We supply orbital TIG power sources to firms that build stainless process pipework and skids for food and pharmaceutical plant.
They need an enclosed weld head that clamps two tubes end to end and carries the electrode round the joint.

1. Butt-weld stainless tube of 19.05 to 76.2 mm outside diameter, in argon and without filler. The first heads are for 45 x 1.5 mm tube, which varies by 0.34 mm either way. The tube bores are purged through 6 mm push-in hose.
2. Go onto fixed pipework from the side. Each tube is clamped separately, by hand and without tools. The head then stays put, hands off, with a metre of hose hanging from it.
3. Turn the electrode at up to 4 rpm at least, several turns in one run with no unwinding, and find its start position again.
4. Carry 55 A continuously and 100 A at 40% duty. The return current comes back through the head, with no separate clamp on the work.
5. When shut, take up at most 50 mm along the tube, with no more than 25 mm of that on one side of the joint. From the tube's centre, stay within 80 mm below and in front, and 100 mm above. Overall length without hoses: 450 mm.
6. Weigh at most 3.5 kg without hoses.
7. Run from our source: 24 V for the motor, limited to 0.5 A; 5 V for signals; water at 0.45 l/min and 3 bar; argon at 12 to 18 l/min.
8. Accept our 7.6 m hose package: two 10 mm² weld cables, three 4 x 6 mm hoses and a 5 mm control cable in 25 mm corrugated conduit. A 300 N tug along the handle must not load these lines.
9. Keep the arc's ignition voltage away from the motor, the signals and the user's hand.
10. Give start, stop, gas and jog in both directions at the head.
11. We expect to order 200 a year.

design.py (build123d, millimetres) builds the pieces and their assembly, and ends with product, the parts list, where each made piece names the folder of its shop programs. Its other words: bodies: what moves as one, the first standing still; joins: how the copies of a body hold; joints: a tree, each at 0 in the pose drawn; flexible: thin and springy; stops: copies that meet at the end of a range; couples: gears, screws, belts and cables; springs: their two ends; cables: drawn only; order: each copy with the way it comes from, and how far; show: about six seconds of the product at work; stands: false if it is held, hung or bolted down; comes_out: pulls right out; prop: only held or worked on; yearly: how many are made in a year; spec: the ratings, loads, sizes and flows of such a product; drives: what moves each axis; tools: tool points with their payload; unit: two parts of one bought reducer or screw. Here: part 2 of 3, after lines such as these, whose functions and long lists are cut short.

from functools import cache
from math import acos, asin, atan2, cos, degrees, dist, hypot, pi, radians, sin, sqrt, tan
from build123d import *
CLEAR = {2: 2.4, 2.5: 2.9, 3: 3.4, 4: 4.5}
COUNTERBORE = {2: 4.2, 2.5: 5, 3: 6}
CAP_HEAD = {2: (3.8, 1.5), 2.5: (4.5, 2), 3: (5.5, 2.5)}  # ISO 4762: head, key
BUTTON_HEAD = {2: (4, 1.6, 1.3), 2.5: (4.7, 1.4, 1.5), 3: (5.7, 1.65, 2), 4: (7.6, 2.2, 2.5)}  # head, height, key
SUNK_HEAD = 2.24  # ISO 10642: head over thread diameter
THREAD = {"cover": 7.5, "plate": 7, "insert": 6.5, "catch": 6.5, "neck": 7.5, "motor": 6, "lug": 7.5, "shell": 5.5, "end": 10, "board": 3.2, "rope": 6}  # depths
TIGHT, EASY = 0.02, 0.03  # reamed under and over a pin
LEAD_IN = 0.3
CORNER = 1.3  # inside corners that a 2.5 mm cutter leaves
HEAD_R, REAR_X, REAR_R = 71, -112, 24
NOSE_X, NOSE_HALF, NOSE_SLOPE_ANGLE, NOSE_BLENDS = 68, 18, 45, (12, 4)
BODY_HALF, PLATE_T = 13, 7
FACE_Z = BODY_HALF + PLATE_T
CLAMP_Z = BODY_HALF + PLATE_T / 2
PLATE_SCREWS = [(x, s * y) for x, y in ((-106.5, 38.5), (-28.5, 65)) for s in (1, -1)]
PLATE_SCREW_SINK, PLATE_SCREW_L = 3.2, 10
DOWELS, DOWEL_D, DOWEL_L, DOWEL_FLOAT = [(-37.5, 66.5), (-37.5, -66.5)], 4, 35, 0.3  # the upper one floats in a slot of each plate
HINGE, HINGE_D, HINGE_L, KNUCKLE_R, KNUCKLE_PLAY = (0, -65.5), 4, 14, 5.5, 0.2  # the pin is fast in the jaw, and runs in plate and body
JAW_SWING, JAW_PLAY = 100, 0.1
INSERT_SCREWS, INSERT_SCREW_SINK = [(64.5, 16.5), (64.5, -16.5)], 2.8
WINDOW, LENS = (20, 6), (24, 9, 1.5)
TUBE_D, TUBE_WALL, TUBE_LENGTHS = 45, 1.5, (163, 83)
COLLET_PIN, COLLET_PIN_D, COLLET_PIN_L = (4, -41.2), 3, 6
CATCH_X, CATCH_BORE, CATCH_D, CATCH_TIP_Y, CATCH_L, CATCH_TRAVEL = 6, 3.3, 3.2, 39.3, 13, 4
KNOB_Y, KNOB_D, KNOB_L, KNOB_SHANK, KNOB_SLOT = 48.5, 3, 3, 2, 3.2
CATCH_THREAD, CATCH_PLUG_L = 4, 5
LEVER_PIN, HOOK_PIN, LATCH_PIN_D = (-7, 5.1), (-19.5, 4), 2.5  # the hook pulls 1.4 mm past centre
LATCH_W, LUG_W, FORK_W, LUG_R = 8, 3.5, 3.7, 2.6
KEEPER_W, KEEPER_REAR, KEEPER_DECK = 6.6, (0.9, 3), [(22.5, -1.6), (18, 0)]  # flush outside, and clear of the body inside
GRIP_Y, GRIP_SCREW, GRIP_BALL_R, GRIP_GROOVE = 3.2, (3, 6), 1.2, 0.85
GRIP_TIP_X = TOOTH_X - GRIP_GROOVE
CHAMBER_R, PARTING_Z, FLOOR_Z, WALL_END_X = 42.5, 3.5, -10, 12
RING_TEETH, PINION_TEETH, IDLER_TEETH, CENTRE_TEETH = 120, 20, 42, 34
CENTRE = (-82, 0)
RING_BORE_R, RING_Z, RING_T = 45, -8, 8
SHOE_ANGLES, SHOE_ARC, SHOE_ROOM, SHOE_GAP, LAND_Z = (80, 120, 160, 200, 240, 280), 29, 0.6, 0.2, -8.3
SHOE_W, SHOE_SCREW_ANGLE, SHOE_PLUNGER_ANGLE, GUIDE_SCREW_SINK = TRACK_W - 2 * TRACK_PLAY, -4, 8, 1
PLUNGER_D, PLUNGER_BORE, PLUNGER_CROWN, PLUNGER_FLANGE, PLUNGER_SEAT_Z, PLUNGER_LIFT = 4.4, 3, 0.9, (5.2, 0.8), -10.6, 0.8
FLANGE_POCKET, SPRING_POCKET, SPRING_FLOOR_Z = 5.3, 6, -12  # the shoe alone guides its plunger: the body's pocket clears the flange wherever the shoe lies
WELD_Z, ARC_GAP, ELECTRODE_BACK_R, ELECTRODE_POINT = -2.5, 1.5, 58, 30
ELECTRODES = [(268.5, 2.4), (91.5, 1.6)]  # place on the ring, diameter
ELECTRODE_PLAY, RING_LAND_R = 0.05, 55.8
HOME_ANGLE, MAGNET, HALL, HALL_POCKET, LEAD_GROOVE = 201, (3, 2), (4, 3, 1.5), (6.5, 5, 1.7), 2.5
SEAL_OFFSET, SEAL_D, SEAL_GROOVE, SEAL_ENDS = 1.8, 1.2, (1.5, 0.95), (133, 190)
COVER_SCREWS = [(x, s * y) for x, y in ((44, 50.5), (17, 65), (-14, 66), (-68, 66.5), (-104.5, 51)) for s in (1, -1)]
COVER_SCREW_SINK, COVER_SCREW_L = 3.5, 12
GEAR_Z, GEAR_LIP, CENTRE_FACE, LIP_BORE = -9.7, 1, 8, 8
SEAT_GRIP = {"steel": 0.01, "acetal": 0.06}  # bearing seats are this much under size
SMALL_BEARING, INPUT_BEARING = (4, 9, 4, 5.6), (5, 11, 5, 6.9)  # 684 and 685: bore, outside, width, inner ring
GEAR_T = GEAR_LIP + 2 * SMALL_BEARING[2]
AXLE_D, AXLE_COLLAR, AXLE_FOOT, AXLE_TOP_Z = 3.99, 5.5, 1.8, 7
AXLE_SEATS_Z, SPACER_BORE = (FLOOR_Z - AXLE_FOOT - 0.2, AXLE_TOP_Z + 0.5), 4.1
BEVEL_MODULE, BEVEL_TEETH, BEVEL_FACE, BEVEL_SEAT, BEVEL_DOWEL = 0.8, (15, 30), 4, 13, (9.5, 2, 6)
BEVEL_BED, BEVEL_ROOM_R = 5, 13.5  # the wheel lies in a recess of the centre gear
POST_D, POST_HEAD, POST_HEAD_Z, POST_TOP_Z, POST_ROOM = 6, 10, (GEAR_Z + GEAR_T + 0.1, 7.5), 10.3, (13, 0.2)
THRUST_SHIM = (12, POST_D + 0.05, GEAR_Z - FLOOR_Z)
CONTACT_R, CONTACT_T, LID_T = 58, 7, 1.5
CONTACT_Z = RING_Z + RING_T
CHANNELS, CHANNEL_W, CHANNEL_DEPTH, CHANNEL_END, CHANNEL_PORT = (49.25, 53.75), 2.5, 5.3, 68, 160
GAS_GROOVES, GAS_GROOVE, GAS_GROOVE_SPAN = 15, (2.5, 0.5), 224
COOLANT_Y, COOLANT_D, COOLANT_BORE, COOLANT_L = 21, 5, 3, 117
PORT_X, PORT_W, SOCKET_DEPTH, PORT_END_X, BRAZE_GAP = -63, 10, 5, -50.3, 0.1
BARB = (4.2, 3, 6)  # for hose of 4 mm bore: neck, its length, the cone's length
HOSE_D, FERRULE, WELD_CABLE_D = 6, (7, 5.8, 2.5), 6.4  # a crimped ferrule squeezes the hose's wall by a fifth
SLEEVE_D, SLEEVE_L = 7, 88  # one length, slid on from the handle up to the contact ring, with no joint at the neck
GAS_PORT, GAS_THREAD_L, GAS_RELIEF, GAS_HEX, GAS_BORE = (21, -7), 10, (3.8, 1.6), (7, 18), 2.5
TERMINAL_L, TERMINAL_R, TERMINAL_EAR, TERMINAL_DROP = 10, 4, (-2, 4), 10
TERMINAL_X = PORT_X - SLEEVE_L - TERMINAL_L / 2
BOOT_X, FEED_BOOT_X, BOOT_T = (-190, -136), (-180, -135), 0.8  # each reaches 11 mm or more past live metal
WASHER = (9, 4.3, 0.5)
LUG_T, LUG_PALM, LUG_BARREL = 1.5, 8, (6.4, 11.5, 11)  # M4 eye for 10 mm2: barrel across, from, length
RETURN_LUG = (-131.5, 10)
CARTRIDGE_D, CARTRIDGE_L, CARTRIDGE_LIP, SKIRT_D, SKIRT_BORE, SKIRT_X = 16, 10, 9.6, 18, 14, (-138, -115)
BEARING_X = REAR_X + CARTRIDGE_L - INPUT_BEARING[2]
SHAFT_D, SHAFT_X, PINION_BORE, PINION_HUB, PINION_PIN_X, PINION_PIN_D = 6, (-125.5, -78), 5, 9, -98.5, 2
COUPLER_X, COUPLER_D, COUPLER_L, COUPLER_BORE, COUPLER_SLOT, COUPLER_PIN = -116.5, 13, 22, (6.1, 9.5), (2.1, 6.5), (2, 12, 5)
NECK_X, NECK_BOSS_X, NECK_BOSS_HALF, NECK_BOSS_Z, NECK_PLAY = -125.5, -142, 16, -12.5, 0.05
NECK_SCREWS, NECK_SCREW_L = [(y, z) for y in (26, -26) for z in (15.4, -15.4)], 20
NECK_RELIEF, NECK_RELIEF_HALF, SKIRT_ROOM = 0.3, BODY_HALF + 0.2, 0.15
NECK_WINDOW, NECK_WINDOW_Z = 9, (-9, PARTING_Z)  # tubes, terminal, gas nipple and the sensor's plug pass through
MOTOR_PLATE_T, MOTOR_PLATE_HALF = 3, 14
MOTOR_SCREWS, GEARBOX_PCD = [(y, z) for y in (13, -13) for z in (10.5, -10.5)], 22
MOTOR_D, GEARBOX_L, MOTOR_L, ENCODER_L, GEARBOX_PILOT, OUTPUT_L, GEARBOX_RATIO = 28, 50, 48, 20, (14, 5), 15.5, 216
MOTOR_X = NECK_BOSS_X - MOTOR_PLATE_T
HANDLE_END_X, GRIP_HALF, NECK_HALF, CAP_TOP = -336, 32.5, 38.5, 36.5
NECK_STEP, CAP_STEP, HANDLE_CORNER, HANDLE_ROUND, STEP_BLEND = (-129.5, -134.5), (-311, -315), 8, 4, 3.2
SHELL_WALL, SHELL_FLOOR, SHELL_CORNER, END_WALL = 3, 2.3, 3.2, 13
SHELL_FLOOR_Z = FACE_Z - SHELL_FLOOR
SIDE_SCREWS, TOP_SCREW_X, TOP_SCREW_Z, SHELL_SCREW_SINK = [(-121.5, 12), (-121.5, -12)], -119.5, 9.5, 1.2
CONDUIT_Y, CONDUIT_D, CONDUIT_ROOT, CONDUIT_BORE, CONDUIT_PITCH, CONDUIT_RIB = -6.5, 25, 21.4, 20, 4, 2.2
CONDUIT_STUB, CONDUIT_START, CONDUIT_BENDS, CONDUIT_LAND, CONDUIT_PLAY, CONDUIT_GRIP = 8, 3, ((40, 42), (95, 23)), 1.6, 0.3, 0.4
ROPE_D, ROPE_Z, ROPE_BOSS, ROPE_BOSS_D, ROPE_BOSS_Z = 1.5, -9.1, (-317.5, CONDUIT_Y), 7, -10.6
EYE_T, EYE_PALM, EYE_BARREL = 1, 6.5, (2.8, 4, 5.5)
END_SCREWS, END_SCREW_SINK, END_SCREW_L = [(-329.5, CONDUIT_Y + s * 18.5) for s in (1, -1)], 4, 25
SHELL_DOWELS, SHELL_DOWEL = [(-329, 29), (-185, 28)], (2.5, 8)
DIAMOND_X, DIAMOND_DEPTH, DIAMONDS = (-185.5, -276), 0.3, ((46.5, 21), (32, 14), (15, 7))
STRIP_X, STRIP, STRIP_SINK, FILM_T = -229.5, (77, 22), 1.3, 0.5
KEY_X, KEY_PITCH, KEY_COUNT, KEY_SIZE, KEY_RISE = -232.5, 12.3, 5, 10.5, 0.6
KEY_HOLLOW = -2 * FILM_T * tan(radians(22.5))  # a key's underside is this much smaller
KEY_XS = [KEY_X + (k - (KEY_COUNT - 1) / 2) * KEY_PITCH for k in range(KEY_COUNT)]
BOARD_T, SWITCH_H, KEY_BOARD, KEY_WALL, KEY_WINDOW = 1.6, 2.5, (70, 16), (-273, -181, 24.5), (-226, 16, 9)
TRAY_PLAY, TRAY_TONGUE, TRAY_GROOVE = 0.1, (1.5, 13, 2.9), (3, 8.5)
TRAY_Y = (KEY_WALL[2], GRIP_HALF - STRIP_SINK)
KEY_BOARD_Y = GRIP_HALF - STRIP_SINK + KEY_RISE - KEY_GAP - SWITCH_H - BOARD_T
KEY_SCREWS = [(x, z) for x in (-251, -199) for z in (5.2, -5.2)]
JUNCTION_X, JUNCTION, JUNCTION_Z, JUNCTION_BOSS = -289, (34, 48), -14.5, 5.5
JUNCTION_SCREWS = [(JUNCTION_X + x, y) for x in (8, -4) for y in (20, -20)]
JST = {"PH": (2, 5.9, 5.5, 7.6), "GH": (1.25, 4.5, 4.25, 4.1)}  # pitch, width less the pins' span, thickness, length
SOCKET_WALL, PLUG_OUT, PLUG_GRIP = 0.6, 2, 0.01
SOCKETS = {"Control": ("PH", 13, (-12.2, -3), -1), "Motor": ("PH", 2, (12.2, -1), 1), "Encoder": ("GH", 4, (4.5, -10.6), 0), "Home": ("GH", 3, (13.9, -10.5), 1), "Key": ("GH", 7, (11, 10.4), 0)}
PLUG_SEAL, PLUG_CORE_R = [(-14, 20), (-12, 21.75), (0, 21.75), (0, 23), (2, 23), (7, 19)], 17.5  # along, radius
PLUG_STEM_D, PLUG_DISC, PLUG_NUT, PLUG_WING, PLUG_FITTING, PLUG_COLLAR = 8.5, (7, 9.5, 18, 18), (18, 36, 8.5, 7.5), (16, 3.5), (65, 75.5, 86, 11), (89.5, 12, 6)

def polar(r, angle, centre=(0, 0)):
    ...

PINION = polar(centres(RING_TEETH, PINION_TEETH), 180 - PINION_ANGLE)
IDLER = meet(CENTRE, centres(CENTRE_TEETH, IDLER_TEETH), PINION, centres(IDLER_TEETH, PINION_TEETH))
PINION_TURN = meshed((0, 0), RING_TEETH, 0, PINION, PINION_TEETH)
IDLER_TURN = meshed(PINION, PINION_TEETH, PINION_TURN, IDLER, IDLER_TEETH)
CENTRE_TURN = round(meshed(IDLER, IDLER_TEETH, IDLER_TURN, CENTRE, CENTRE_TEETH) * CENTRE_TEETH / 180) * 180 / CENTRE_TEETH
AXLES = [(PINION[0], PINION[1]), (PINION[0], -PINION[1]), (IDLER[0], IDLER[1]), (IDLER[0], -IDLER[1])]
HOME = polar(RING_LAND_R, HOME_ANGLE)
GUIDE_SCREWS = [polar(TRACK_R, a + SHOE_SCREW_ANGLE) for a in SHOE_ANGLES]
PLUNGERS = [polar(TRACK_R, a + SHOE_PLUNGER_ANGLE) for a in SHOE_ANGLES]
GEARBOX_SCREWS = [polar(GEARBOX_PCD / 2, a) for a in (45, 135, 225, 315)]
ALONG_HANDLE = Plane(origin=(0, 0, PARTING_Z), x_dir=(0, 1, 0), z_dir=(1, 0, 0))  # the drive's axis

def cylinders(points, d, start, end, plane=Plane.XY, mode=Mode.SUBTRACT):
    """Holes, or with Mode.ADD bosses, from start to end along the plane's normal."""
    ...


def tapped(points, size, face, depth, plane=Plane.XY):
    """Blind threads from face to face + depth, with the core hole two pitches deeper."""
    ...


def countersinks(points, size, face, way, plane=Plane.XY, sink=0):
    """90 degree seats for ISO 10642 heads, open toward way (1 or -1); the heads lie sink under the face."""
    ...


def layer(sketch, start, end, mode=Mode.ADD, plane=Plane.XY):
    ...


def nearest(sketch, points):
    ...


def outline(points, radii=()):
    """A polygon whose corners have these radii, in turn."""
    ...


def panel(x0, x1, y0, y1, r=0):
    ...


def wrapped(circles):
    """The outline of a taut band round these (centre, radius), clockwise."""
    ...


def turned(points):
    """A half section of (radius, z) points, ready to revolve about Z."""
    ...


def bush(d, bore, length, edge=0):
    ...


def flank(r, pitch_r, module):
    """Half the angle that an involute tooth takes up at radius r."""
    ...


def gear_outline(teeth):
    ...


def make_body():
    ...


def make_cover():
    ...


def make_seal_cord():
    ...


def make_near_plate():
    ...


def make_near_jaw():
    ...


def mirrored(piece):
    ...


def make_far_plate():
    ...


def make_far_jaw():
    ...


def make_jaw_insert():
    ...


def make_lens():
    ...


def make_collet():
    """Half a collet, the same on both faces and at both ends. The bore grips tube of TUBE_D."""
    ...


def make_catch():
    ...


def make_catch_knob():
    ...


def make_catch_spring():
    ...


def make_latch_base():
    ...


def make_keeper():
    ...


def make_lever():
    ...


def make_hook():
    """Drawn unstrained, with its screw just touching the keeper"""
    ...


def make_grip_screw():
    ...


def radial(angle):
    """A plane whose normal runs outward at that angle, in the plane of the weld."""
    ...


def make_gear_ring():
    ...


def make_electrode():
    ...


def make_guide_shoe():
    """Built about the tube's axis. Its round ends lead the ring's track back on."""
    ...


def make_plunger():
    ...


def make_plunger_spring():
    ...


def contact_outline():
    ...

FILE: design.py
def coolant_channel():
    """From one port out to the tip, back round the inside, and from the other tip to the other port."""
    inner, outer = CHANNELS
    turn = polar((inner + outer) / 2, CHANNEL_END)
    upper = [[polar(outer, a) for a in (CHANNEL_PORT, 90, CHANNEL_END)], [polar(outer, CHANNEL_END), polar((outer - inner) / 2, CHANNEL_END - 90, turn), polar(inner, CHANNEL_END)]]
    return [*upper, [polar(inner, a) for a in (CHANNEL_END, 180, -CHANNEL_END)], *([(x, -y) for x, y in arc[::-1]] for arc in upper[::-1])]


def make_contact_ring():
    top = CONTACT_Z + CONTACT_T
    with BuildSketch() as channel:
        for arc in coolant_channel():
            SlotArc(Edge.make_three_point_arc(*arc), CHANNEL_W)
    with BuildSketch() as grooves:
        with PolarLocations((RING_BORE_R + CONTACT_R) / 2, GAS_GROOVES, 180 - GAS_GROOVE_SPAN / 2, GAS_GROOVE_SPAN, endpoint=True):
            Rectangle(2 * (CONTACT_R - RING_BORE_R) + 10, GAS_GROOVE[0])
    ports, socket_r = [(COOLANT_Y, 0), (-COOLANT_Y, 0)], (COOLANT_D + BRAZE_GAP) / 2
    with BuildPart() as part:
        layer(contact_outline(), CONTACT_Z, top)
        layer(channel.sketch, top - CHANNEL_DEPTH, top, Mode.SUBTRACT)
        layer(grooves.sketch, CONTACT_Z, CONTACT_Z + GAS_GROOVE[1], Mode.SUBTRACT)
        cylinders(ports, 2 * socket_r, PORT_X, PORT_X + SOCKET_DEPTH, ALONG_HANDLE)
        with Locations(*[ALONG_HANDLE.location * Location((*p, PORT_X + SOCKET_DEPTH)) for p in ports]):  # the drill's point
            Cone(socket_r, 0, socket_r / tan(radians(59)), align=(Align.CENTER, Align.CENTER, Align.MIN), mode=Mode.SUBTRACT)
        cylinders(ports, COOLANT_BORE, PORT_X, PORT_END_X, ALONG_HANDLE)
    return part.part


def make_contact_lid():
    with BuildPart() as part:
        layer(contact_outline(), 0, LID_T)
    return part.part


def make_coolant_tube():
    r, b, (neck, neck_l, cone_l) = COOLANT_D / 2, COOLANT_BORE / 2, BARB
    with BuildPart() as part:
        revolve(turned([(b, 0), (neck / 2, 0), (r, cone_l), (neck / 2, cone_l), (neck / 2, cone_l + neck_l), (r, cone_l + neck_l), (r, COOLANT_L), (b, COOLANT_L)]))
    return part.part


def make_tube_sleeve():
    return bush(SLEEVE_D, COOLANT_D, SLEEVE_L)


def make_terminal():
    """A solid block, soldered on the coolant tube (along Z); the electrode cable's lug is screwed flat on its ear."""
    (seat, back), r, end = TERMINAL_EAR, TERMINAL_R, -TERMINAL_DROP - LUG_PALM / 2
    with BuildPart() as part:
        layer(outline([(-r, r), (back, r), (back, end), (seat, end), (seat, -r), (-r, -r)], [3, 3, 1, 0, CORNER, 0.5]), -TERMINAL_L / 2, TERMINAL_L / 2)
        cylinders([(0, 0)], COOLANT_D + BRAZE_GAP, -TERMINAL_L, TERMINAL_L)
        cylinders([(-TERMINAL_DROP, 0)], 4, seat, back, Plane.YZ)
    return part.part


def make_terminal_boot():
    """Heat-shrink sleeve over the live terminal, its lug and its screw. It is drawn with open ends, which shrink down on sleeve and lines"""
    c, (seat, back), drop = TERMINAL_R - 3, TERMINAL_EAR, -TERMINAL_DROP
    corners = [((-c, c), 3), ((c, c), 3), ((back - 1, drop - 3), 1), ((seat - LUG_T, drop - 3.6), 1.1), ((seat - LUG_T, drop), WELD_CABLE_D / 2 + 0.1)]
    with BuildPart() as part:
        for grow, mode in ((BOOT_T, Mode.ADD), (-TIGHT, Mode.SUBTRACT)):
            layer(wrapped([(centre, r + grow) for centre, r in corners]), BOOT_X[0] - TERMINAL_X, BOOT_X[1] - TERMINAL_X, mode)
    return part.part


def make_feed_boot():
    """Heat-shrink sleeve over the feed tube, from its PTFE sleeve onto its hose."""
    return bush(SLEEVE_D + 2 * BOOT_T, SLEEVE_D - 2 * TIGHT, FEED_BOOT_X[1] - FEED_BOOT_X[0])


def eye(screw, palm, t, barrel, line):
    """A flat eye for that screw, with a barrel that is crimped on a line."""
    d, start, length = barrel
    with BuildPart() as part:
        with BuildSketch():
            Circle(palm / 2)
            add(panel(-start - 1, 0, -d / 2 + 0.5, d / 2 - 0.5))
            Circle(CLEAR[screw] / 2 - 0.1, mode=Mode.SUBTRACT)
        extrude(amount=t)
        cylinders([(0, t)], d, -start - length, -start, Plane.YZ, Mode.ADD)
        cylinders([(0, t)], line, -start - length, -start - 2, Plane.YZ)
    return part.part


def make_cable_lug():
    return eye(4, LUG_PALM, LUG_T, LUG_BARREL, LUG_BARREL[0] - 1.4)


def make_gas_nipple():
    """M5 with a long thread for the laminate, and the same barb as the coolant tubes."""
    r, b, (across, high), (relief, relief_l), (neck, neck_l, cone_l) = COOLANT_D / 2, GAS_BORE / 2, GAS_HEX, GAS_RELIEF, BARB
    thread = [(b, -GAS_THREAD_L), (relief / 2, -GAS_THREAD_L), (r, r - relief / 2 - GAS_THREAD_L), (r, -relief_l), (relief / 2, -relief_l)]
    barb = [(neck / 2, high), (neck / 2, high + neck_l), (r, high + neck_l), (neck / 2, high + neck_l + cone_l), (b, high + neck_l + cone_l)]
    with BuildPart() as part:
        with BuildSketch():
            RegularPolygon(across / 2, 6, major_radius=False)
            Circle(b, mode=Mode.SUBTRACT)
        extrude(amount=high)
        revolve(turned([*thread, (relief / 2, high), *barb]))
    return part.part


def make_hose_end():
    """The end of a hose as it sits on its barb, from the barb's root."""
    (neck, neck_l, cone_l), wall = BARB, 0.85
    bore = [(neck / 2 - 0.05, 0), (neck / 2 - 0.05, neck_l), (COOLANT_D / 2 - 0.05, neck_l), (neck / 2 - 0.05, neck_l + cone_l)]
    crimped = FERRULE[1] / 2 + TIGHT
    with BuildPart() as part:
        revolve(turned([*bore, (HOSE_D / 2, neck_l + cone_l), (COOLANT_D / 2 + wall, neck_l + 0.5), (COOLANT_D / 2 + wall, FERRULE[2]), (crimped, FERRULE[2]), (crimped, 0)]))
    return part.part


def make_hall_switch():
    with BuildPart() as part:
        Box(*HALL, align=(Align.CENTER, Align.CENTER, Align.MIN))
    return part.part


# ================================================================ gear train
def spur_gear(teeth, material):
    """Two 684 bearings are pressed in from above against the lip."""
    with BuildPart() as part:
        layer(gear_outline(teeth), 0, GEAR_T)
        cylinders([(0, 0)], LIP_BORE, 0, GEAR_T)
        cylinders([(0, 0)], SMALL_BEARING[1] - SEAT_GRIP[material], GEAR_LIP, GEAR_T)
        chamfer(part.edges().group_by(Axis.Z)[-1].sort_by_distance((0, 0, GEAR_T))[0], LEAD_IN)
    return part.part


def make_pinion():
    return spur_gear(PINION_TEETH, "steel")


def make_idler():
    return spur_gear(IDLER_TEETH, "acetal")


def make_centre_gear():
    with BuildPart() as part:
        layer(gear_outline(CENTRE_TEETH), 0, CENTRE_FACE)
        cylinders([(0, 0)], 2 * BEVEL_ROOM_R, BEVEL_BED, CENTRE_FACE)
        cylinders([(0, 0)], BEVEL_SEAT - EASY, 0, GEAR_T, mode=Mode.ADD)
        cylinders([(0, 0)], POST_D, 0, GEAR_T)
        chamfer(part.edges().group_by(Axis.Z)[-1], LEAD_IN)
        cylinders([(BEVEL_DOWEL[0], 0)], BEVEL_DOWEL[1] - TIGHT, 0, BEVEL_BED)
    return part.part


def make_centre_post():
    r, j, h, e = AXLE_D / 2, (POST_D - EASY) / 2, POST_HEAD / 2, LEAD_IN
    foot, (under, over), top = FLOOR_Z - AXLE_FOOT, POST_HEAD_Z, POST_TOP_Z
    with BuildPart() as part:
        revolve(turned([(0, foot), (r - e, foot), (r, foot + e), (r, FLOOR_Z), (j, FLOOR_Z), (j, under), (h, under), (h, over), (r, over), (r, top - e), (r - e, top), (0, top)]))
        cylinders([(0, PARTING_Z)], PINION_BORE, -POST_HEAD, POST_HEAD, Plane.YZ)
    return part.part


def make_axle():
    r, c, foot = AXLE_D / 2, AXLE_COLLAR / 2, -AXLE_FOOT
    seat, top = GEAR_Z + GEAR_LIP - FLOOR_Z, AXLE_TOP_Z - FLOOR_Z
    with BuildPart() as part:
        revolve(turned([(0, foot), (r - LEAD_IN, foot), (r, foot + LEAD_IN), (r, 0), (c, 0), (c, seat), (r, seat), (r, top - LEAD_IN), (r - LEAD_IN, top), (0, top)]))
    return part.part


def make_spacer():
    return bush(AXLE_COLLAR, SPACER_BORE, PARTING_Z - GEAR_Z - GEAR_T - 0.1)


def bevel_gear(teeth, mate, back, bore, turn=0):
    """A straight bevel gear with the apex of its cone at the origin and its back at z = -back."""
    cone, m = atan2(teeth, mate), BEVEL_MODULE
    apex, virtual = m * hypot(teeth, mate) / 2, m * teeth / 2 / cos(cone)
    heel = lambda h: ((virtual + h) * cos(cone), -(apex * cos(cone) - h * sin(cone)))  # h above the pitch cone
    toe = lambda h: tuple(v * (1 - BEVEL_FACE / apex) for v in heel(h))
    heights = [m * h for h in (-1.25, -0.5, 0, 0.5, 1)]
    section = [polar(heel(h)[0] / -heel(h)[1], turn + 360 * k / teeth + side * flank(virtual + h, virtual, m) / cos(cone)) for k in range(teeth) for side in (-1, 1) for h in heights[::-side]]
    with BuildPart() as part:
        loft([Plane.XY.offset(-z).location * outline([(x * z, y * z) for x, y in section]) for z in (2, back + 1)], ruled=True)
        revolve(turned([(bore / 2, toe(-1.6 * m)[1]), toe(-1.6 * m), toe(1.2 * m), heel(1.2 * m), heel(-1.6 * m), (heel(-1.6 * m)[0], -back), (bore / 2, -back)]), mode=Mode.INTERSECT)
    return part.part


def make_bevel_wheel():
    back = PARTING_Z - GEAR_Z - BEVEL_BED
    with BuildPart() as part:
        add(bevel_gear(*BEVEL_TEETH[::-1], back, BEVEL_SEAT))
        cylinders([polar(BEVEL_DOWEL[0], CENTRE_TURN)], BEVEL_DOWEL[1], -back, -back + 1.7)
    return part.part


def make_bevel_pinion():
    end = CENTRE[0] - REAR_X - CARTRIDGE_L
    with BuildPart() as part:
        add(bevel_gear(*BEVEL_TEETH, 13.5, PINION_BORE, 270 + 180 / BEVEL_TEETH[0]))
        cylinders([(0, 0)], PINION_HUB, -end + 0.7, -13, mode=Mode.ADD)
        cylinders([(0, 0)], INPUT_BEARING[3] - 0.2, -end, -13, mode=Mode.ADD)
        cylinders([(0, 0)], PINION_BORE, -end, 0)
        cylinders([(0, PINION_PIN_X - CENTRE[0])], PINION_PIN_D, -PINION_HUB, PINION_HUB, Plane.YZ)
    return part.part


def make_input_shaft():
    """Along Z from the collar that bears on the ball bearing; its nose runs in the centre post."""
    c, r, p, e = SHAFT_D / 2, INPUT_BEARING[0] / 2 + 0.003, (PINION_BORE - EASY) / 2, LEAD_IN
    back, seat, tip = SHAFT_X[0] - BEARING_X, INPUT_BEARING[2] - 0.1, SHAFT_X[1] - BEARING_X
    with BuildPart() as part:
        revolve(turned([(0, back), (c - e, back), (c, back + e), (c, 0), (r, 0), (r, seat - e), (p, seat), (p, tip - e), (p - e, tip), (0, tip)]))
        cylinders([(0, PINION_PIN_X - BEARING_X)], PINION_PIN_D, -SHAFT_D, SHAFT_D, Plane.YZ)
        cylinders([(0, COUPLER_X - COUPLER_PIN[2] - BEARING_X)], COUPLER_PIN[0] - TIGHT, -SHAFT_D, SHAFT_D, Plane.YZ)
    return part.part


def make_cartridge():
    """Along Z from the shoulder that bears on body and cover."""
    r, b, s, room, lip, e = CARTRIDGE_D / 2, INPUT_BEARING[1] / 2 - 0.01, (SKIRT_D - 2 * TIGHT) / 2, SKIRT_BORE / 2, CARTRIDGE_LIP / 2, LEAD_IN
    (back, wall), seat, front = (x - REAR_X for x in SKIRT_X), BEARING_X - REAR_X, CARTRIDGE_L
    outside = [(s - e, back), (s, back + e), (s, 0), (r, 0), (r, front - e), (r - e, front)]
    inside = [(b + e, front), (b, front - e), (b, seat), (lip, seat), (lip, wall), (room, wall), (room, back + e), (room + e, back)]
    with BuildPart() as part:
        revolve(turned(outside + inside))
    return part.part


def make_coupler():
    """Two blind bores with a web between them, and two slots at right angles for the shafts' pins."""
    (bore, depth), (slot, slot_depth) = COUPLER_BORE, COUPLER_SLOT
    with BuildPart() as part:
        add(bush(COUPLER_D, 0, COUPLER_L, LEAD_IN))
        cylinders([(0, 0)], bore, 0, depth)
        cylinders([(0, 0)], bore, COUPLER_L - depth, COUPLER_L)
        layer(panel(-slot / 2, slot / 2, -COUPLER_D, COUPLER_D), 0, slot_depth, Mode.SUBTRACT)
        layer(panel(-COUPLER_D, COUPLER_D, -slot / 2, slot / 2), COUPLER_L - slot_depth, COUPLER_L, Mode.SUBTRACT)
    return part.part


# ================================================================ gearmotor, its front face at z = 0
def make_gearbox():
    with BuildPart() as part:
        cylinders([(0, 0)], MOTOR_D, -GEARBOX_L, 0, mode=Mode.ADD)
        chamfer(part.edges().filter_by(GeomType.CIRCLE), LEAD_IN)
        cylinders([(0, 0)], GEARBOX_PILOT[0] - 0.02, 0, GEARBOX_PILOT[1], mode=Mode.ADD)
        cylinders([(0, 0)], MOTOR_D - 5, -GEARBOX_L + 3, -8)
        cylinders([(0, 0)], SHAFT_D + 0.04, -GEARBOX_L, GEARBOX_PILOT[1])
        cylinders(GEARBOX_SCREWS, 2.5, -6.5, 0)
    return part.part


def make_gearbox_output():
    with BuildPart() as part:
        cylinders([(0, 0)], SHAFT_D, -9, OUTPUT_L, mode=Mode.ADD)
        chamfer(part.edges().sort_by(Axis.Z)[-1], LEAD_IN)
        cylinders([(0, 0)], MOTOR_D - 6, -GEARBOX_L + 3.1, -8.1, mode=Mode.ADD)
        cylinders([(0, 0)], SHAFT_D, -GEARBOX_L, -GEARBOX_L + 10)
        cylinders([(0, COUPLER_X - COUPLER_L + COUPLER_PIN[2] - MOTOR_X)], COUPLER_PIN[0], -SHAFT_D, SHAFT_D, Plane(origin=(0, 0, 0), x_dir=(-1, 0, 0), z_dir=(0, 1, 0)))
    return part.part


def make_motor_stator():
    with BuildPart() as part:
        cylinders([(0, 0)], MOTOR_D, -MOTOR_L, 0, mode=Mode.ADD)
        chamfer(part.edges().filter_by(GeomType.CIRCLE), LEAD_IN)
        cylinders([(0, 0)], 19, -MOTOR_L + 6, -4)
        cylinders([(0, 0)], 3.04, -MOTOR_L, 0)
        for side in (1, -1):  # terminals
            layer(panel(side * 3 - 1.4, side * 3 + 1.4, -12.2, -11.7), -MOTOR_L - 4, -MOTOR_L)
    return part.part


def make_motor_rotor():
    with BuildPart() as part:
        cylinders([(0, 0)], 3, -MOTOR_L - 12, 4, mode=Mode.ADD)
        cylinders([(0, 0)], 18, -MOTOR_L + 6.1, -4.1, mode=Mode.ADD)
        cylinders([(0, 0)], SHAFT_D - 0.6, 4, 9, mode=Mode.ADD)
    return part.part


def make_encoder():
    """Two posts, a board and its slotted light barrier."""
    with BuildPart() as part:
        cylinders([(11, 0), (-11, 0)], 4.5, -ENCODER_L - 1.5, 0, mode=Mode.ADD)
        cylinders([(0, 0)], MOTOR_D - 1, -ENCODER_L, -ENCODER_L + BOARD_T, mode=Mode.ADD)
        layer(panel(-4, 4, 4.5, 12.5), -ENCODER_L, -7)
        cylinders([(0, 0)], 17.5, -11.5, -9.5)
    return part.part


def make_encoder_disc():
    with BuildPart() as part:
        cylinders([(0, 0)], 7, -12, -4, mode=Mode.ADD)
        cylinders([(0, 0)], 16.5, -10.7, -10.3, mode=Mode.ADD)
        cylinders([(0, 0)], 3, -12, 0)
        with PolarLocations(6.5, 16):
            Box(2.2, 1.1, 30, mode=Mode.SUBTRACT)
    return part.part


def make_motor_plate():
    with BuildPart() as part:
        layer(panel(-NECK_BOSS_HALF, NECK_BOSS_HALF, -MOTOR_PLATE_HALF, MOTOR_PLATE_HALF, 3), 0, MOTOR_PLATE_T)
        cylinders([(0, 0)], GEARBOX_PILOT[0] + 0.1, 0, MOTOR_PLATE_T)
        cylinders(MOTOR_SCREWS + GEARBOX_SCREWS, CLEAR[2.5], 0, MOTOR_PLATE_T)
        countersinks(GEARBOX_SCREWS, 2.5, MOTOR_PLATE_T, 1)
    return part.part


def make_neck_block():
    high, wide = NECK_HALF - SHELL_WALL - NECK_PLAY, SHELL_FLOOR_Z - NECK_PLAY
    with BuildSketch() as windows:
        with Locations(*[(y, sum(NECK_WINDOW_Z) / 2) for y in (COOLANT_Y, -COOLANT_Y)]):
            SlotCenterToCenter(NECK_WINDOW_Z[1] - NECK_WINDOW_Z[0], NECK_WINDOW, rotation=90)
    with BuildPart() as part:
        layer(panel(-high, high, -wide, wide, 1), NECK_X, REAR_X, plane=Plane.YZ)
        layer(panel(-NECK_BOSS_HALF, NECK_BOSS_HALF, NECK_BOSS_Z, wide), NECK_BOSS_X, NECK_X, plane=Plane.YZ)
        layer(panel(-NECK_HALF, NECK_HALF, -NECK_RELIEF_HALF, NECK_RELIEF_HALF), REAR_X - NECK_RELIEF, REAR_X, Mode.SUBTRACT, Plane.YZ)
        cylinders([(0, 0)], GEARBOX_PILOT[0], NECK_BOSS_X, REAR_X, ALONG_HANDLE)
        cylinders([(0, 0)], SKIRT_D, SKIRT_X[0] - SKIRT_ROOM, REAR_X, ALONG_HANDLE)
        layer(windows.sketch, NECK_X, REAR_X, Mode.SUBTRACT, Plane.YZ)
        cylinders(NECK_SCREWS, CLEAR[2.5], NECK_X, REAR_X, Plane.YZ)
        tapped(MOTOR_SCREWS, 2.5, NECK_BOSS_X, THREAD["motor"], ALONG_HANDLE)
        tapped([RETURN_LUG], 4, NECK_BOSS_Z, THREAD["lug"])
        for side in (1, -1):
            tapped(SIDE_SCREWS, 2.5, side * wide, -side * THREAD["shell"])
            tapped([(TOP_SCREW_X, TOP_SCREW_Z), (TOP_SCREW_X, -TOP_SCREW_Z)], 2.5, side * high, -side * THREAD["shell"], Plane.XZ)
    return part.part


# ================================================================ handle
def handle_outline(front=REAR_X):
    points = [(front, -NECK_HALF), (front, NECK_HALF), (NECK_STEP[0], NECK_HALF), (NECK_STEP[1], GRIP_HALF), (CAP_STEP[0], GRIP_HALF), (CAP_STEP[1], CAP_TOP),
              (HANDLE_END_X, CAP_TOP), (HANDLE_END_X, -GRIP_HALF), (NECK_STEP[1], -GRIP_HALF), (NECK_STEP[0], -NECK_HALF)]
    crest = HANDLE_ROUND + 0.5
    return outline(points, [0, 0, crest, STEP_BLEND, STEP_BLEND, crest, HANDLE_CORNER, HANDLE_CORNER, STEP_BLEND, crest])


def diamond(x, long, high):
    return outline([(x - long, 0), (x, -high), (x + long, 0), (x, high)], [CORNER] * 4)


@cache
def shell():
    """What both shells share, on the side of +Z."""
    neck, grip, end = NECK_HALF - SHELL_WALL, GRIP_HALF - SHELL_WALL, HANDLE_END_X + END_WALL
    step = NECK_X - SHELL_CORNER - 0.3
    room = [(REAR_X + 1, -neck), (REAR_X + 1, neck), (step, neck), (step, grip), (KEY_WALL[1], grip), (KEY_WALL[1], KEY_WALL[2]), (KEY_WALL[0], KEY_WALL[2]),
            (KEY_WALL[0], grip), (end, grip), (end, -grip), (step, -grip), (step, -neck)]
    c, half = SHELL_CORNER, CONDUIT_D / 2 + CONDUIT_PLAY
    with BuildSketch() as grip_pattern:
        for x in DIAMOND_X:
            for size, mode in zip(DIAMONDS, (Mode.ADD, Mode.SUBTRACT, Mode.ADD)):
                add(diamond(x, *size), mode=mode)
    with BuildSketch() as tray_grooves:
        with Locations((STRIP_X, sum(TRAY_Y) / 2)):
            SlotCenterToCenter(STRIP[0] + 2 * TRAY_TONGUE[0], TRAY_GROOVE[0])
    with BuildPart() as part:
        layer(handle_outline(), 0, FACE_Z)
        fillet(part.edges().group_by(Axis.Z)[-1].sort_by(Axis.X)[:-1], HANDLE_ROUND)
        layer(grip_pattern.sketch, FACE_Z - DIAMOND_DEPTH, FACE_Z, Mode.SUBTRACT)
        layer(outline(room, [0, 0, c, 1, c, 1, 1, c, c, c, 1, c]), 0, SHELL_FLOOR_Z, Mode.SUBTRACT)
        # the end wall's thin land squeezes a groove of the conduit
        layer(panel(HANDLE_END_X + CONDUIT_LAND, end + 2 * c, CONDUIT_Y - half, CONDUIT_Y + half, 1.6), 0, half, Mode.SUBTRACT)
        cylinders([(CONDUIT_Y, 0)], CONDUIT_ROOT - CONDUIT_GRIP, HANDLE_END_X, end, Plane.YZ)
        layer(panel(STRIP_X - STRIP[0] / 2, STRIP_X + STRIP[0] / 2, -STRIP[1] / 2, STRIP[1] / 2, 2.1), -GRIP_HALF, -KEY_WALL[2], Mode.SUBTRACT, Plane.XZ)
        layer(tray_grooves.sketch, 0, TRAY_GROOVE[1], Mode.SUBTRACT)
        cylinders(SIDE_SCREWS, CLEAR[2.5], SHELL_FLOOR_Z, FACE_Z)
        cylinders(SIDE_SCREWS, COUNTERBORE[2.5], FACE_Z - SHELL_SCREW_SINK, FACE_Z)
        cylinders([(TOP_SCREW_X, TOP_SCREW_Z)], CLEAR[2.5], -NECK_HALF, NECK_HALF, Plane.XZ)
        for side in (1, -1):
            cylinders([(TOP_SCREW_X, TOP_SCREW_Z)], COUNTERBORE[2.5], side * NECK_HALF, side * (NECK_HALF - SHELL_SCREW_SINK), Plane.XZ)
    return part.part


def make_near_shell():
    with BuildPart() as part:
        add(shell())
        cylinders(END_SCREWS, CLEAR[3], 0, FACE_Z)
        cylinders(END_SCREWS, COUNTERBORE[3], FACE_Z - END_SCREW_SINK, FACE_Z)
        cylinders(SHELL_DOWELS, SHELL_DOWEL[0] + EASY, 0, SHELL_DOWEL[1] / 2 + 1)
    return part.part


def make_far_shell():
    (x, y), r, wall, foot = ROPE_BOSS, ROPE_BOSS_D / 2, HANDLE_END_X + END_WALL, -CONDUIT_D / 2 - CONDUIT_PLAY
    with BuildSketch() as footing:  # ties the rope's boss to the end wall
        add(panel(wall - 1, wall, y - 3 * r, y + 3 * r))
        add(panel(wall, x, y - r, y + r))
        with Locations(ROPE_BOSS):
            Circle(r)
        fillet(nearest(footing, [(wall, y - r), (wall, y + r)]), SHELL_CORNER)
    with BuildPart() as part:
        add(mirrored(shell()))
        layer(footing.sketch, -SHELL_FLOOR_Z, foot)
        cylinders([ROPE_BOSS], ROPE_BOSS_D, foot, ROPE_BOSS_Z, mode=Mode.ADD)
        tapped([ROPE_BOSS], 3, ROPE_BOSS_Z, -THREAD["rope"])
        cylinders(JUNCTION_SCREWS, JUNCTION_BOSS, -SHELL_FLOOR_Z, JUNCTION_Z, mode=Mode.ADD)
        tapped(JUNCTION_SCREWS, 2, JUNCTION_Z, -THREAD["board"])
        tapped(END_SCREWS, 3, 0, -THREAD["end"])
        cylinders(SHELL_DOWELS, SHELL_DOWEL[0] - TIGHT, -SHELL_DOWEL[1] / 2 - 1, 0)
    return part.part


def make_key_tray():
    """Along Z from its underside."""
    (long, wide), (out, across, t), (window, *size) = (v / 2 - TRAY_PLAY for v in STRIP), TRAY_TONGUE, KEY_WINDOW
    high, seat = TRAY_Y[1] - TRAY_Y[0], KEY_BOARD_Y - TRAY_Y[0]
    with BuildPart() as part:
        layer(panel(-long, long, -wide, wide, 2.1), 0, high)
        layer(panel(-long - out, long + out, -across / 2, across / 2, 1), (high - t) / 2, (high + t) / 2)
        with BuildSketch(Plane.XY.offset(seat)):
            RectangleRounded(KEY_BOARD[0] + 1, KEY_BOARD[1] + 1, 2.1)
        extrude(amount=high, mode=Mode.SUBTRACT)
        with BuildSketch():
            with Locations((window - STRIP_X, 0)):
                RectangleRounded(*size, 2.1)
        extrude(amount=seat, mode=Mode.SUBTRACT)
        cylinders([(x - STRIP_X, z) for x, z in KEY_SCREWS], 2, 0, seat)
    return part.part

def key_sheet(top, grow):
    """The strip up to that height with its five keys, at full size or shrunk for the film's underside."""
    with BuildPart() as part:
        layer(panel(-STRIP[0] / 2 + 0.2, STRIP[0] / 2 - 0.2, -STRIP[1] / 2 + 0.2, STRIP[1] / 2 - 0.2, 2), -1, top)
        with BuildSketch(Plane.XY.offset(top)):
            with Locations(*[(x - STRIP_X, 0) for x in KEY_XS]):
                RectangleRounded(KEY_SIZE + grow, KEY_SIZE + grow, 1.8 + grow / 2)
        extrude(amount=KEY_RISE, taper=45)
    return part.part


def make_key_strip():
    with BuildPart() as part:
        add(key_sheet(FILM_T, 0))
        add(key_sheet(0, KEY_HOLLOW), mode=Mode.SUBTRACT)
    return part.part


def board(size, holes):
    with BuildPart() as part:
        layer(panel(-size[0] / 2, size[0] / 2, -size[1] / 2, size[1] / 2, 2), 0, BOARD_T)
        cylinders(holes, 2.2, 0, BOARD_T)
    return part.part


def make_key_board():
    return board(KEY_BOARD, [(x - STRIP_X, z) for x, z in KEY_SCREWS])


def make_junction_board():
    return board(JUNCTION, [(x - JUNCTION_X, y) for x, y in JUNCTION_SCREWS])


def plug_outline(name, grow=0):
    """A JST plug's section, with the rib that keys it."""
    series, poles = SOCKETS[name][:2]
    pitch, ends, thick, _ = JST[series]
    x, y = ((poles - 1) * pitch + ends) / 2 - SOCKET_WALL + grow, thick / 2 - SOCKET_WALL + grow
    return outline([(-x, -y), (x, -y), (x, y - 0.5), (1, y - 0.5), (1, y), (-1, y), (-1, y - 0.5), (-x, y - 0.5)])


def socket(name):
    series, poles = SOCKETS[name][:2]
    pitch, ends, thick, length = JST[series]
    with BuildPart() as part:
        Box((poles - 1) * pitch + ends, thick, length)
        layer(plug_outline(name), 1 - length / 2, length / 2, Mode.SUBTRACT)
    return part.part


def plug(name):
    length = JST[SOCKETS[name][0]][3]
    with BuildPart() as part:
        layer(plug_outline(name, PLUG_GRIP), 1 - length / 2, length / 2 + PLUG_OUT)
    return part.part


def conduit_at(s):
    """Place and heading of the conduit's centre line, s mm past the start of its bend."""
    point, angle = (HANDLE_END_X - CONDUIT_START - min(s, 0), CONDUIT_Y), 180
    for r, bend in CONDUIT_BENDS:
        turn = min(degrees(max(s, 0) / r), bend)
        point, angle, s = polar(r, angle - 90 + turn, polar(r, angle + 90, point)), angle + turn, s - r * radians(bend)
    return point, angle


CONDUIT_L = sum(r * radians(bend) for r, bend in CONDUIT_BENDS)


def conduit_plane(s):
    point, angle = conduit_at(s)
    return Plane(origin=(*point, 0), x_dir=(0, 0, 1), z_dir=(*polar(1, angle), 0))


def make_conduit():
    """The first length of the hose package's corrugated conduit, AD25."""
    knee = CONDUIT_BENDS[0][0] * radians(CONDUIT_BENDS[0][1])
    inner, outer, half = (CONDUIT_BORE + CONDUIT_ROOT) / 4, CONDUIT_D / 2, CONDUIT_RIB / 2
    with BuildPart() as rib:
        revolve(Plane.XZ.location * outline([(inner, -half), (outer, -half), (outer, half), (inner, half)], [0, 0.8, 0.8, 0]))
    with BuildPart() as part:
        with BuildLine() as path:
            Line(conduit_at(-CONDUIT_STUB)[0], conduit_at(0)[0])
            for a, b in ((0, knee), (knee, CONDUIT_L)):
                ThreePointArc(*(conduit_at(s)[0] for s in (a, (a + b) / 2, b)))
        with BuildSketch(conduit_plane(-CONDUIT_STUB)):
            Circle(CONDUIT_ROOT / 2)
            Circle(CONDUIT_BORE / 2, mode=Mode.SUBTRACT)
        sweep(path=path.wires()[0])
        first = -CONDUIT_START - CONDUIT_LAND / 2 - CONDUIT_PITCH / 2
        add([conduit_plane(first + k * CONDUIT_PITCH).location * rib.part for k in range(int((CONDUIT_L - first - half) / CONDUIT_PITCH) + 1)])
    return part.part


def make_rope_eye():
    return eye(3, EYE_PALM, EYE_T, EYE_BARREL, ROPE_D)


# ================================================================ the work and its purge plugs
def make_long_tube():
    return bush(TUBE_D, TUBE_D - 2 * TUBE_WALL, TUBE_LENGTHS[0])


def make_short_tube():
    return bush(TUBE_D, TUBE_D - 2 * TUBE_WALL, TUBE_LENGTHS[1])


def make_plug_seal():
    with BuildPart() as part:
        revolve(turned([(PLUG_CORE_R, PLUG_SEAL[0][0]), *((r, z) for z, r in PLUG_SEAL), (PLUG_CORE_R, PLUG_SEAL[-1][0])]))
    return part.part


def make_plug_stem():
    """The hollow stem with its inner disc."""
    r, z, disc = PLUG_STEM_D / 2, PLUG_SEAL[0][0], PLUG_DISC[3]
    with BuildPart() as part:
        revolve(turned([(2.5, z - 3), (disc, z - 3), (disc, z), (PLUG_CORE_R, z), (PLUG_CORE_R, 2), (r, 2), (r, PLUG_FITTING[0] + 7), (2.5, PLUG_FITTING[0] + 7)]))
    return part.part


def make_plug_disc():
    back, rim, end, r = PLUG_DISC
    with BuildPart() as part:
        revolve(Plane.XZ.location * outline([(PLUG_STEM_D / 2, back), (r, back), (r, rim), (PLUG_NUT[2], rim + 1), (PLUG_NUT[2], end), (PLUG_STEM_D / 2, end)], [0, 0, 1, 3]))
    return part.part


def make_plug_nut():
    (back, end, r0, r1), (span, t) = PLUG_NUT, PLUG_WING
    wing = [(0, back + 1), (r0 + 2, back + 1), (span, back + 9), (span, end + 3), (span - 7, end + 3), (r1, end - 3), (0, end - 3)]
    with BuildPart() as part:
        layer(outline(wing, [0, 3, 6, 4, 2]), -t / 2, t / 2, plane=Plane.XZ)
        mirror(about=Plane.YZ)
        revolve(turned([(0, back), (r0, back), (r1, end), (0, end)]))
        cylinders([(0, 0)], PLUG_STEM_D, back, end)
    return part.part


def make_plug_fitting():
    back, hexagon, end, across = PLUG_FITTING
    with BuildPart() as part:
        with BuildSketch(Plane.XY.offset(back)):
            RegularPolygon(across / 2, 6, major_radius=False)
        extrude(amount=hexagon - back)
        cylinders([(0, 0)], across - 0.4, hexagon, end, mode=Mode.ADD)
        cylinders([(0, 0)], PLUG_STEM_D, back, back + 7)
        cylinders([(0, 0)], PLUG_COLLAR[2], back, end)
    return part.part


def make_plug_collar():
    end, d, bore = PLUG_COLLAR
    with BuildPart() as part:
        revolve(Plane.XZ.location * outline([(bore / 2, PLUG_FITTING[2]), (4.5, PLUG_FITTING[2]), (4.5, end - 2.5), (d / 2, end - 2.5), (d / 2, end), (bore / 2, end)], [0, 0, 0, 0.5, 1, 0.5]))
    return part.part


# ================================================================ standard parts
def key_socket(across, top, depth):
    with BuildSketch() as sketch:
        RegularPolygon(across / 2, 6, major_radius=False)
    layer(sketch.sketch, top - depth, top, Mode.SUBTRACT)


def shank(d, length):
    return [(0, -length), (0.38 * d, -length), (d / 2, 0.12 * d - length)]


def cap_screw(d, length):
    head, key = CAP_HEAD[d]
    with BuildPart() as part:
        revolve(turned([*shank(d, length), (d / 2, 0), (head / 2, 0), (head / 2, 0.9 * d), (head / 2 - 0.1 * d, d), (0, d)]))
        key_socket(key, d, 0.55 * d)
    return part.part


def button_screw(d, length):
    head, high, key = BUTTON_HEAD[d]
    with BuildPart() as part:
        revolve(turned([*shank(d, length), (d / 2, 0), (head / 2, 0), (head / 2, 0.15 * high), (0.42 * head, 0.55 * high), (0.24 * head, high), (0, high)]))
        key_socket(key, high, 0.7 * high)
    return part.part


def sunk_screw(d, length):
    with BuildPart() as part:
        revolve(turned([*shank(d, length), (d / 2, (1 - SUNK_HEAD) * d / 2), (SUNK_HEAD * d / 2, 0), (0, 0)]))
        key_socket(0.6 * d, 0, 0.44 * d)
    return part.part


def set_screw(d, length):
    with BuildPart() as part:
        revolve(turned([*shank(d, length), (d / 2, 0), (0, 0)]))
        key_socket(d / 2, 0, 0.39 * length)
    return part.part


def dowel(d, length):
    return bush(d, 0, length, d / 10)


def inner_ring(size):
    bore, _, width, d = size
    with BuildPart() as part:
        add(bush(d, bore, width))
        chamfer(part.edges().filter_by(GeomType.CIRCLE).sort_by(SortBy.RADIUS)[:2], 0.15)
    return part.part


def outer_ring(size):
    """With its balls and shields, which stand back from the faces."""
    _, d, width, inner = size
    with BuildPart() as part:
        add(bush(d, inner + 0.1, width, 0.15))
        for start in (0, width - 0.3):
            cylinders([(0, 0)], d - (d - inner) / 2, start, start + 0.3)
    return part.part


# ================================================================ places
HEAD = Plane(origin=(0, 0, HEAD_R), x_dir=(0, 1, 0), z_dir=(1, 0, 0)).location
SIDES = (1, -1)  # near and far
FLIP = {1: Rotation(0, 0, 0), -1: Rotation(180, 0, 0)}


def at(x, y, z, turn=0, way=1):
    """Standing along the tube, toward the near side or (way -1) the far side."""
    return HEAD * Location((x, y, z)) * FLIP[way] * Rotation(0, 0, turn)


def along(x, y=0, z=PARTING_Z, way=1):
    """Lying along the handle, toward the nose or (way -1) away from it."""
    return HEAD * Plane(origin=(x, y, z), x_dir=(0, 1, 0), z_dir=(way, 0, 0)).location


def upright(x, y, z, way=1, x_dir=(1, 0, 0)):
    return HEAD * Plane(origin=(x, y, z), x_dir=x_dir, z_dir=(0, way, 0)).location


def world(x, y, z):
    return [z, x, y + HEAD_R]


def socket_plane(name):
    """The middle of a socket on the junction board; the normal points out of its mouth."""
    series, _, (x, y), way = SOCKETS[name]
    middle = (JUNCTION_X + x, y, JUNCTION_Z + BOARD_T + JST[series][2 if way else 3] / 2)
    return Plane(origin=middle, x_dir=(0, way or 1, 0), z_dir=(way, 0, 0 if way else 1))


KEY_SOCKET = Plane(origin=(KEY_WINDOW[0], KEY_BOARD_Y - JST["GH"][3] / 2, 0), x_dir=(1, 0, 0), z_dir=(0, -1, 0))
HALVES = [(side, way) for side in SIDES for way in (-1, 1)]  # near plate, near jaw, far plate, far jaw
TUBE_ENDS = [(1, WELD_Z + TUBE_LENGTHS[0], 0), (-1, WELD_Z - TUBE_LENGTHS[1], 30)]
BEARING_SEATS = [at(*p, GEAR_Z + GEAR_LIP + k * SMALL_BEARING[2]) for p in AXLES for k in (0, 1)]
TERMINAL_LUG = (TERMINAL_X, -COOLANT_Y + TERMINAL_EAR[0], PARTING_Z - TERMINAL_DROP)
MOTOR_END_X = MOTOR_X - GEARBOX_L - MOTOR_L
HOSE_X = PORT_X + SOCKET_DEPTH - COOLANT_L
BARBS = [(HOSE_X + BARB[1] + BARB[2], side * COOLANT_Y, PARTING_Z) for side in SIDES] + [(REAR_X - GAS_HEX[1], *GAS_PORT)]  # their roots

if __name__ == "__main__":
    pinion, idler, axle, spacer, collet, catch, knob = make_pinion(), make_idler(), make_axle(), make_spacer(), make_collet(), make_catch(), make_catch_knob()
    base, keeper, lever, hook, insert, lens = make_latch_base(), make_keeper(), make_lever(), make_hook(), make_jaw_insert(), make_lens()
    plunger, plunger_spring, catch_spring, cord, tube, sleeve, lug = make_plunger(), make_plunger_spring(), make_catch_spring(), make_seal_cord(), make_coolant_tube(), make_tube_sleeve(), make_cable_lug()
    grip_screw, washer, hose_end, ferrule, shoe = make_grip_screw(), bush(*WASHER), make_hose_end(), bush(*FERRULE), make_guide_shoe()
    cap_screw, button_screw, sunk_screw, set_screw, dowel, inner_ring, outer_ring = map(cache, (cap_screw, button_screw, sunk_screw, set_screw, dowel, inner_ring, outer_ring))
    assembly = Compound(children=[
        HEAD * make_body(),  # Body-1
        HEAD * make_cover(),  # Cover-1
        *[at(0, 0, PARTING_Z - SEAL_GROOVE[1] + SEAL_D / 2, way=side) * cord for side in SIDES],  # Seal cord
        *[at(*p, BODY_HALF - COVER_SCREW_SINK) * cap_screw(2.5, COVER_SCREW_L) for p in COVER_SCREWS],  # Cover screw
        *[at(*p, -DOWEL_L / 2) * dowel(DOWEL_D, DOWEL_L) for p in DOWELS],  # Body dowel
        *[at(0, 0, 0, angle) * shoe for angle in SHOE_ANGLES],  # Guide shoe
        *[at(*p, GUIDE_SCREW_SINK - BODY_HALF, way=-1) * sunk_screw(2, 6) for p in GUIDE_SCREWS],  # Guide screw
        *[at(*p, PLUNGER_SEAT_Z) * plunger for p in PLUNGERS],  # Plunger
        *[at(*p, SPRING_FLOOR_Z) * plunger_spring for p in PLUNGERS],  # Plunger spring
        HEAD * make_gear_ring(),  # Gear ring-1
        HEAD * radial(ELECTRODES[0][0]).offset(TUBE_D / 2 + ARC_GAP).location * make_electrode(),  # Electrode-1
        at(*polar(RING_LAND_R, ELECTRODES[0][0]), WELD_Z - ELECTRODES[0][1] / 2 - 4, way=-1) * set_screw(3, 4),  # Electrode screw-1
        at(*HOME, RING_Z) * dowel(*MAGNET),  # Home magnet-1
        at(*HOME, -BODY_HALF + HALL_POCKET[2] - HALL[2]) * make_hall_switch(),  # Home sensor-1
        HEAD * make_contact_ring(),  # Contact ring-1
        at(0, 0, CONTACT_Z + CONTACT_T) * make_contact_lid(),  # Contact lid-1
        *[along(PORT_X + SOCKET_DEPTH - COOLANT_L, side * COOLANT_Y) * tube for side in SIDES],  # Coolant tube
        *[along(PORT_X, side * COOLANT_Y, way=-1) * sleeve for side in SIDES],  # Tube sleeve
        along(REAR_X, *GAS_PORT, way=-1) * make_gas_nipple(),  # Gas nipple-1
        along(TERMINAL_X, -COOLANT_Y) * make_terminal(),  # Terminal-1
        upright(*TERMINAL_LUG, -1) * lug,  # Cable lug-1
        at(*RETURN_LUG, NECK_BOSS_Z, way=-1) * lug,  # Cable lug-2
        upright(TERMINAL_LUG[0], TERMINAL_LUG[1] - LUG_T, TERMINAL_LUG[2], -1) * washer,  # Lock washer-1
        at(*RETURN_LUG, NECK_BOSS_Z - LUG_T, way=-1) * washer,  # Lock washer-2
        upright(TERMINAL_LUG[0], TERMINAL_LUG[1] - LUG_T - WASHER[2], TERMINAL_LUG[2], -1) * button_screw(4, 8),  # Lug screw-1
        at(*RETURN_LUG, NECK_BOSS_Z - LUG_T - WASHER[2], way=-1) * button_screw(4, 8),  # Lug screw-2
        along(TERMINAL_X, -COOLANT_Y) * make_terminal_boot(),  # Terminal boot-1
        along(FEED_BOOT_X[0], COOLANT_Y) * make_feed_boot(),  # Feed boot-1
        *[along(*p, way=-1) * hose_end for p in BARBS],  # Hose end
        *[along(*p, way=-1) * ferrule for p in BARBS],  # Hose ferrule
        *[at(*p, FLOOR_Z) * axle for p in AXLES],  # Axle
        *[at(*p, GEAR_Z + GEAR_T) * spacer for p in AXLES],  # Spacer
        *[seat * inner_ring(SMALL_BEARING) for seat in BEARING_SEATS],  # Gear bearing inner
        *[seat * outer_ring(SMALL_BEARING) for seat in BEARING_SEATS],  # Gear bearing outer
        *[at(PINION[0], side * PINION[1], GEAR_Z, side * PINION_TURN) * pinion for side in SIDES],  # Pinion
        *[at(IDLER[0], side * IDLER[1], GEAR_Z, side * IDLER_TURN) * idler for side in SIDES],  # Idler
        at(*CENTRE, GEAR_Z, CENTRE_TURN) * make_centre_gear(),  # Centre gear-1
        at(*CENTRE, 0) * make_centre_post(),  # Centre post-1
        at(*CENTRE, FLOOR_Z) * bush(*THRUST_SHIM),  # Thrust shim-1
        at(*CENTRE, PARTING_Z) * make_bevel_wheel(),  # Bevel wheel-1
        at(*polar(BEVEL_DOWEL[0], CENTRE_TURN, CENTRE), GEAR_Z + 0.5) * dowel(*BEVEL_DOWEL[1:]),  # Wheel dowel-1
        along(CENTRE[0]) * make_bevel_pinion(),  # Bevel pinion-1
        upright(PINION_PIN_X, -4, PARTING_Z) * dowel(PINION_PIN_D, 8),  # Pinion pin-1
        along(BEARING_X) * make_input_shaft(),  # Input shaft-1
        along(REAR_X) * make_cartridge(),  # Cartridge-1
        along(BEARING_X) * inner_ring(INPUT_BEARING),  # Input bearing inner-1
        along(BEARING_X) * outer_ring(INPUT_BEARING),  # Input bearing outer-1
        along(COUPLER_X - COUPLER_L) * make_coupler(),  # Coupler-1
        upright(COUPLER_X - COUPLER_PIN[2], -COUPLER_PIN[1] / 2, PARTING_Z) * dowel(*COUPLER_PIN[:2]),  # Coupler pin-1
        at(COUPLER_X - COUPLER_L + COUPLER_PIN[2], 0, PARTING_Z - COUPLER_PIN[1] / 2) * dowel(*COUPLER_PIN[:2]),  # Coupler pin-2
        HEAD * make_neck_block(),  # Neck block-1
        *[along(NECK_X, *p, way=-1) * cap_screw(2.5, NECK_SCREW_L) for p in NECK_SCREWS],  # Neck screw
        along(MOTOR_X) * make_motor_plate(),  # Motor plate-1
        *[along(NECK_BOSS_X, y, PARTING_Z + z) * sunk_screw(2.5, 8) for y, z in GEARBOX_SCREWS],  # Gearbox screw
        *[along(MOTOR_X, y, PARTING_Z + z, -1) * cap_screw(2.5, 8) for y, z in MOTOR_SCREWS],  # Motor screw
        along(MOTOR_X) * make_gearbox(),  # Gearbox-1
        along(MOTOR_X) * make_gearbox_output(),  # Gearbox output-1
        along(MOTOR_X - GEARBOX_L) * make_motor_stator(),  # Motor stator-1
        along(MOTOR_X - GEARBOX_L) * make_motor_rotor(),  # Motor rotor-1
        along(MOTOR_END_X) * make_encoder(),  # Encoder-1
        along(MOTOR_END_X) * make_encoder_disc(),  # Encoder disc-1
        HEAD * make_near_plate(),  # Near plate-1
        HEAD * make_far_plate(),  # Far plate-1
        *[at(*p, side * (FACE_Z - PLATE_SCREW_SINK), way=side) * cap_screw(3, PLATE_SCREW_L) for side in SIDES for p in PLATE_SCREWS],  # Plate screw
        HEAD * make_near_jaw(),  # Near jaw-1
        HEAD * make_far_jaw(),  # Far jaw-1
        *[at(*HINGE, side * (FACE_Z - HINGE_L), way=side) * dowel(HINGE_D, HINGE_L) for side in SIDES],  # Hinge pin
        *[at(0, 0, 0, way=side) * insert for side in SIDES],  # Jaw insert
        *[along(NOSE_X - LENS[2], 0, side * (BODY_HALF / 2 + JAW_PLAY)) * lens for side in SIDES],  # Lens
        *[at(*p, side * (FACE_Z - INSERT_SCREW_SINK), way=side) * cap_screw(2, 10) for side in SIDES for p in INSERT_SCREWS],  # Insert screw
        *[at(0, 0, side * CLAMP_Z) * Rotation(0, 90 + 90 * way, 0) * collet for side, way in HALVES],  # Collet
        *[at(way * COLLET_PIN[0], COLLET_PIN[1], side * (FACE_Z - COLLET_PIN_L), way=side) * dowel(COLLET_PIN_D, COLLET_PIN_L) for side, way in HALVES],  # Collet pin
        *[upright(way * CATCH_X, CATCH_TIP_Y, side * CLAMP_Z, x_dir=(0, 0, way)) * catch for side, way in HALVES],  # Catch
        *[at(way * CATCH_X, KNOB_Y, side * (CLAMP_Z + CATCH_D / 2), way=side) * knob for side, way in HALVES],  # Catch knob
        *[upright(way * CATCH_X, CATCH_TIP_Y + CATCH_L, side * CLAMP_Z) * catch_spring for side, way in HALVES],  # Catch spring
        *[upright(way * CATCH_X, HEAD_R - 1, side * CLAMP_Z) * set_screw(CATCH_THREAD, CATCH_PLUG_L - 1) for side, way in HALVES],  # Catch plug
        *[at(0, HEAD_R, side * CLAMP_Z) * base for side in SIDES],  # Latch base
        *[at(0, HEAD_R, side * (FACE_Z - KEEPER_W / 2)) * keeper for side in SIDES],  # Keeper
        *[at(0, HEAD_R, side * CLAMP_Z) * lever for side in SIDES],  # Lever
        *[at(0, HEAD_R, side * CLAMP_Z) * hook for side in SIDES],  # Hook
        *[along(GRIP_TIP_X + GRIP_SCREW[1], HEAD_R + GRIP_Y, side * CLAMP_Z) * grip_screw for side in SIDES],  # Grip screw
        *[at(x, HEAD_R + y, side * CLAMP_Z - LATCH_W / 2) * dowel(LATCH_PIN_D, LATCH_W) for side in SIDES for x, y in (LEVER_PIN, HOOK_PIN)],  # Latch pin
        HEAD * make_near_shell(),  # Near shell-1
        HEAD * make_far_shell(),  # Far shell-1
        *[at(*p, side * (FACE_Z - SHELL_SCREW_SINK), way=side) * button_screw(2.5, 6) for side in SIDES for p in SIDE_SCREWS],  # Shell screw
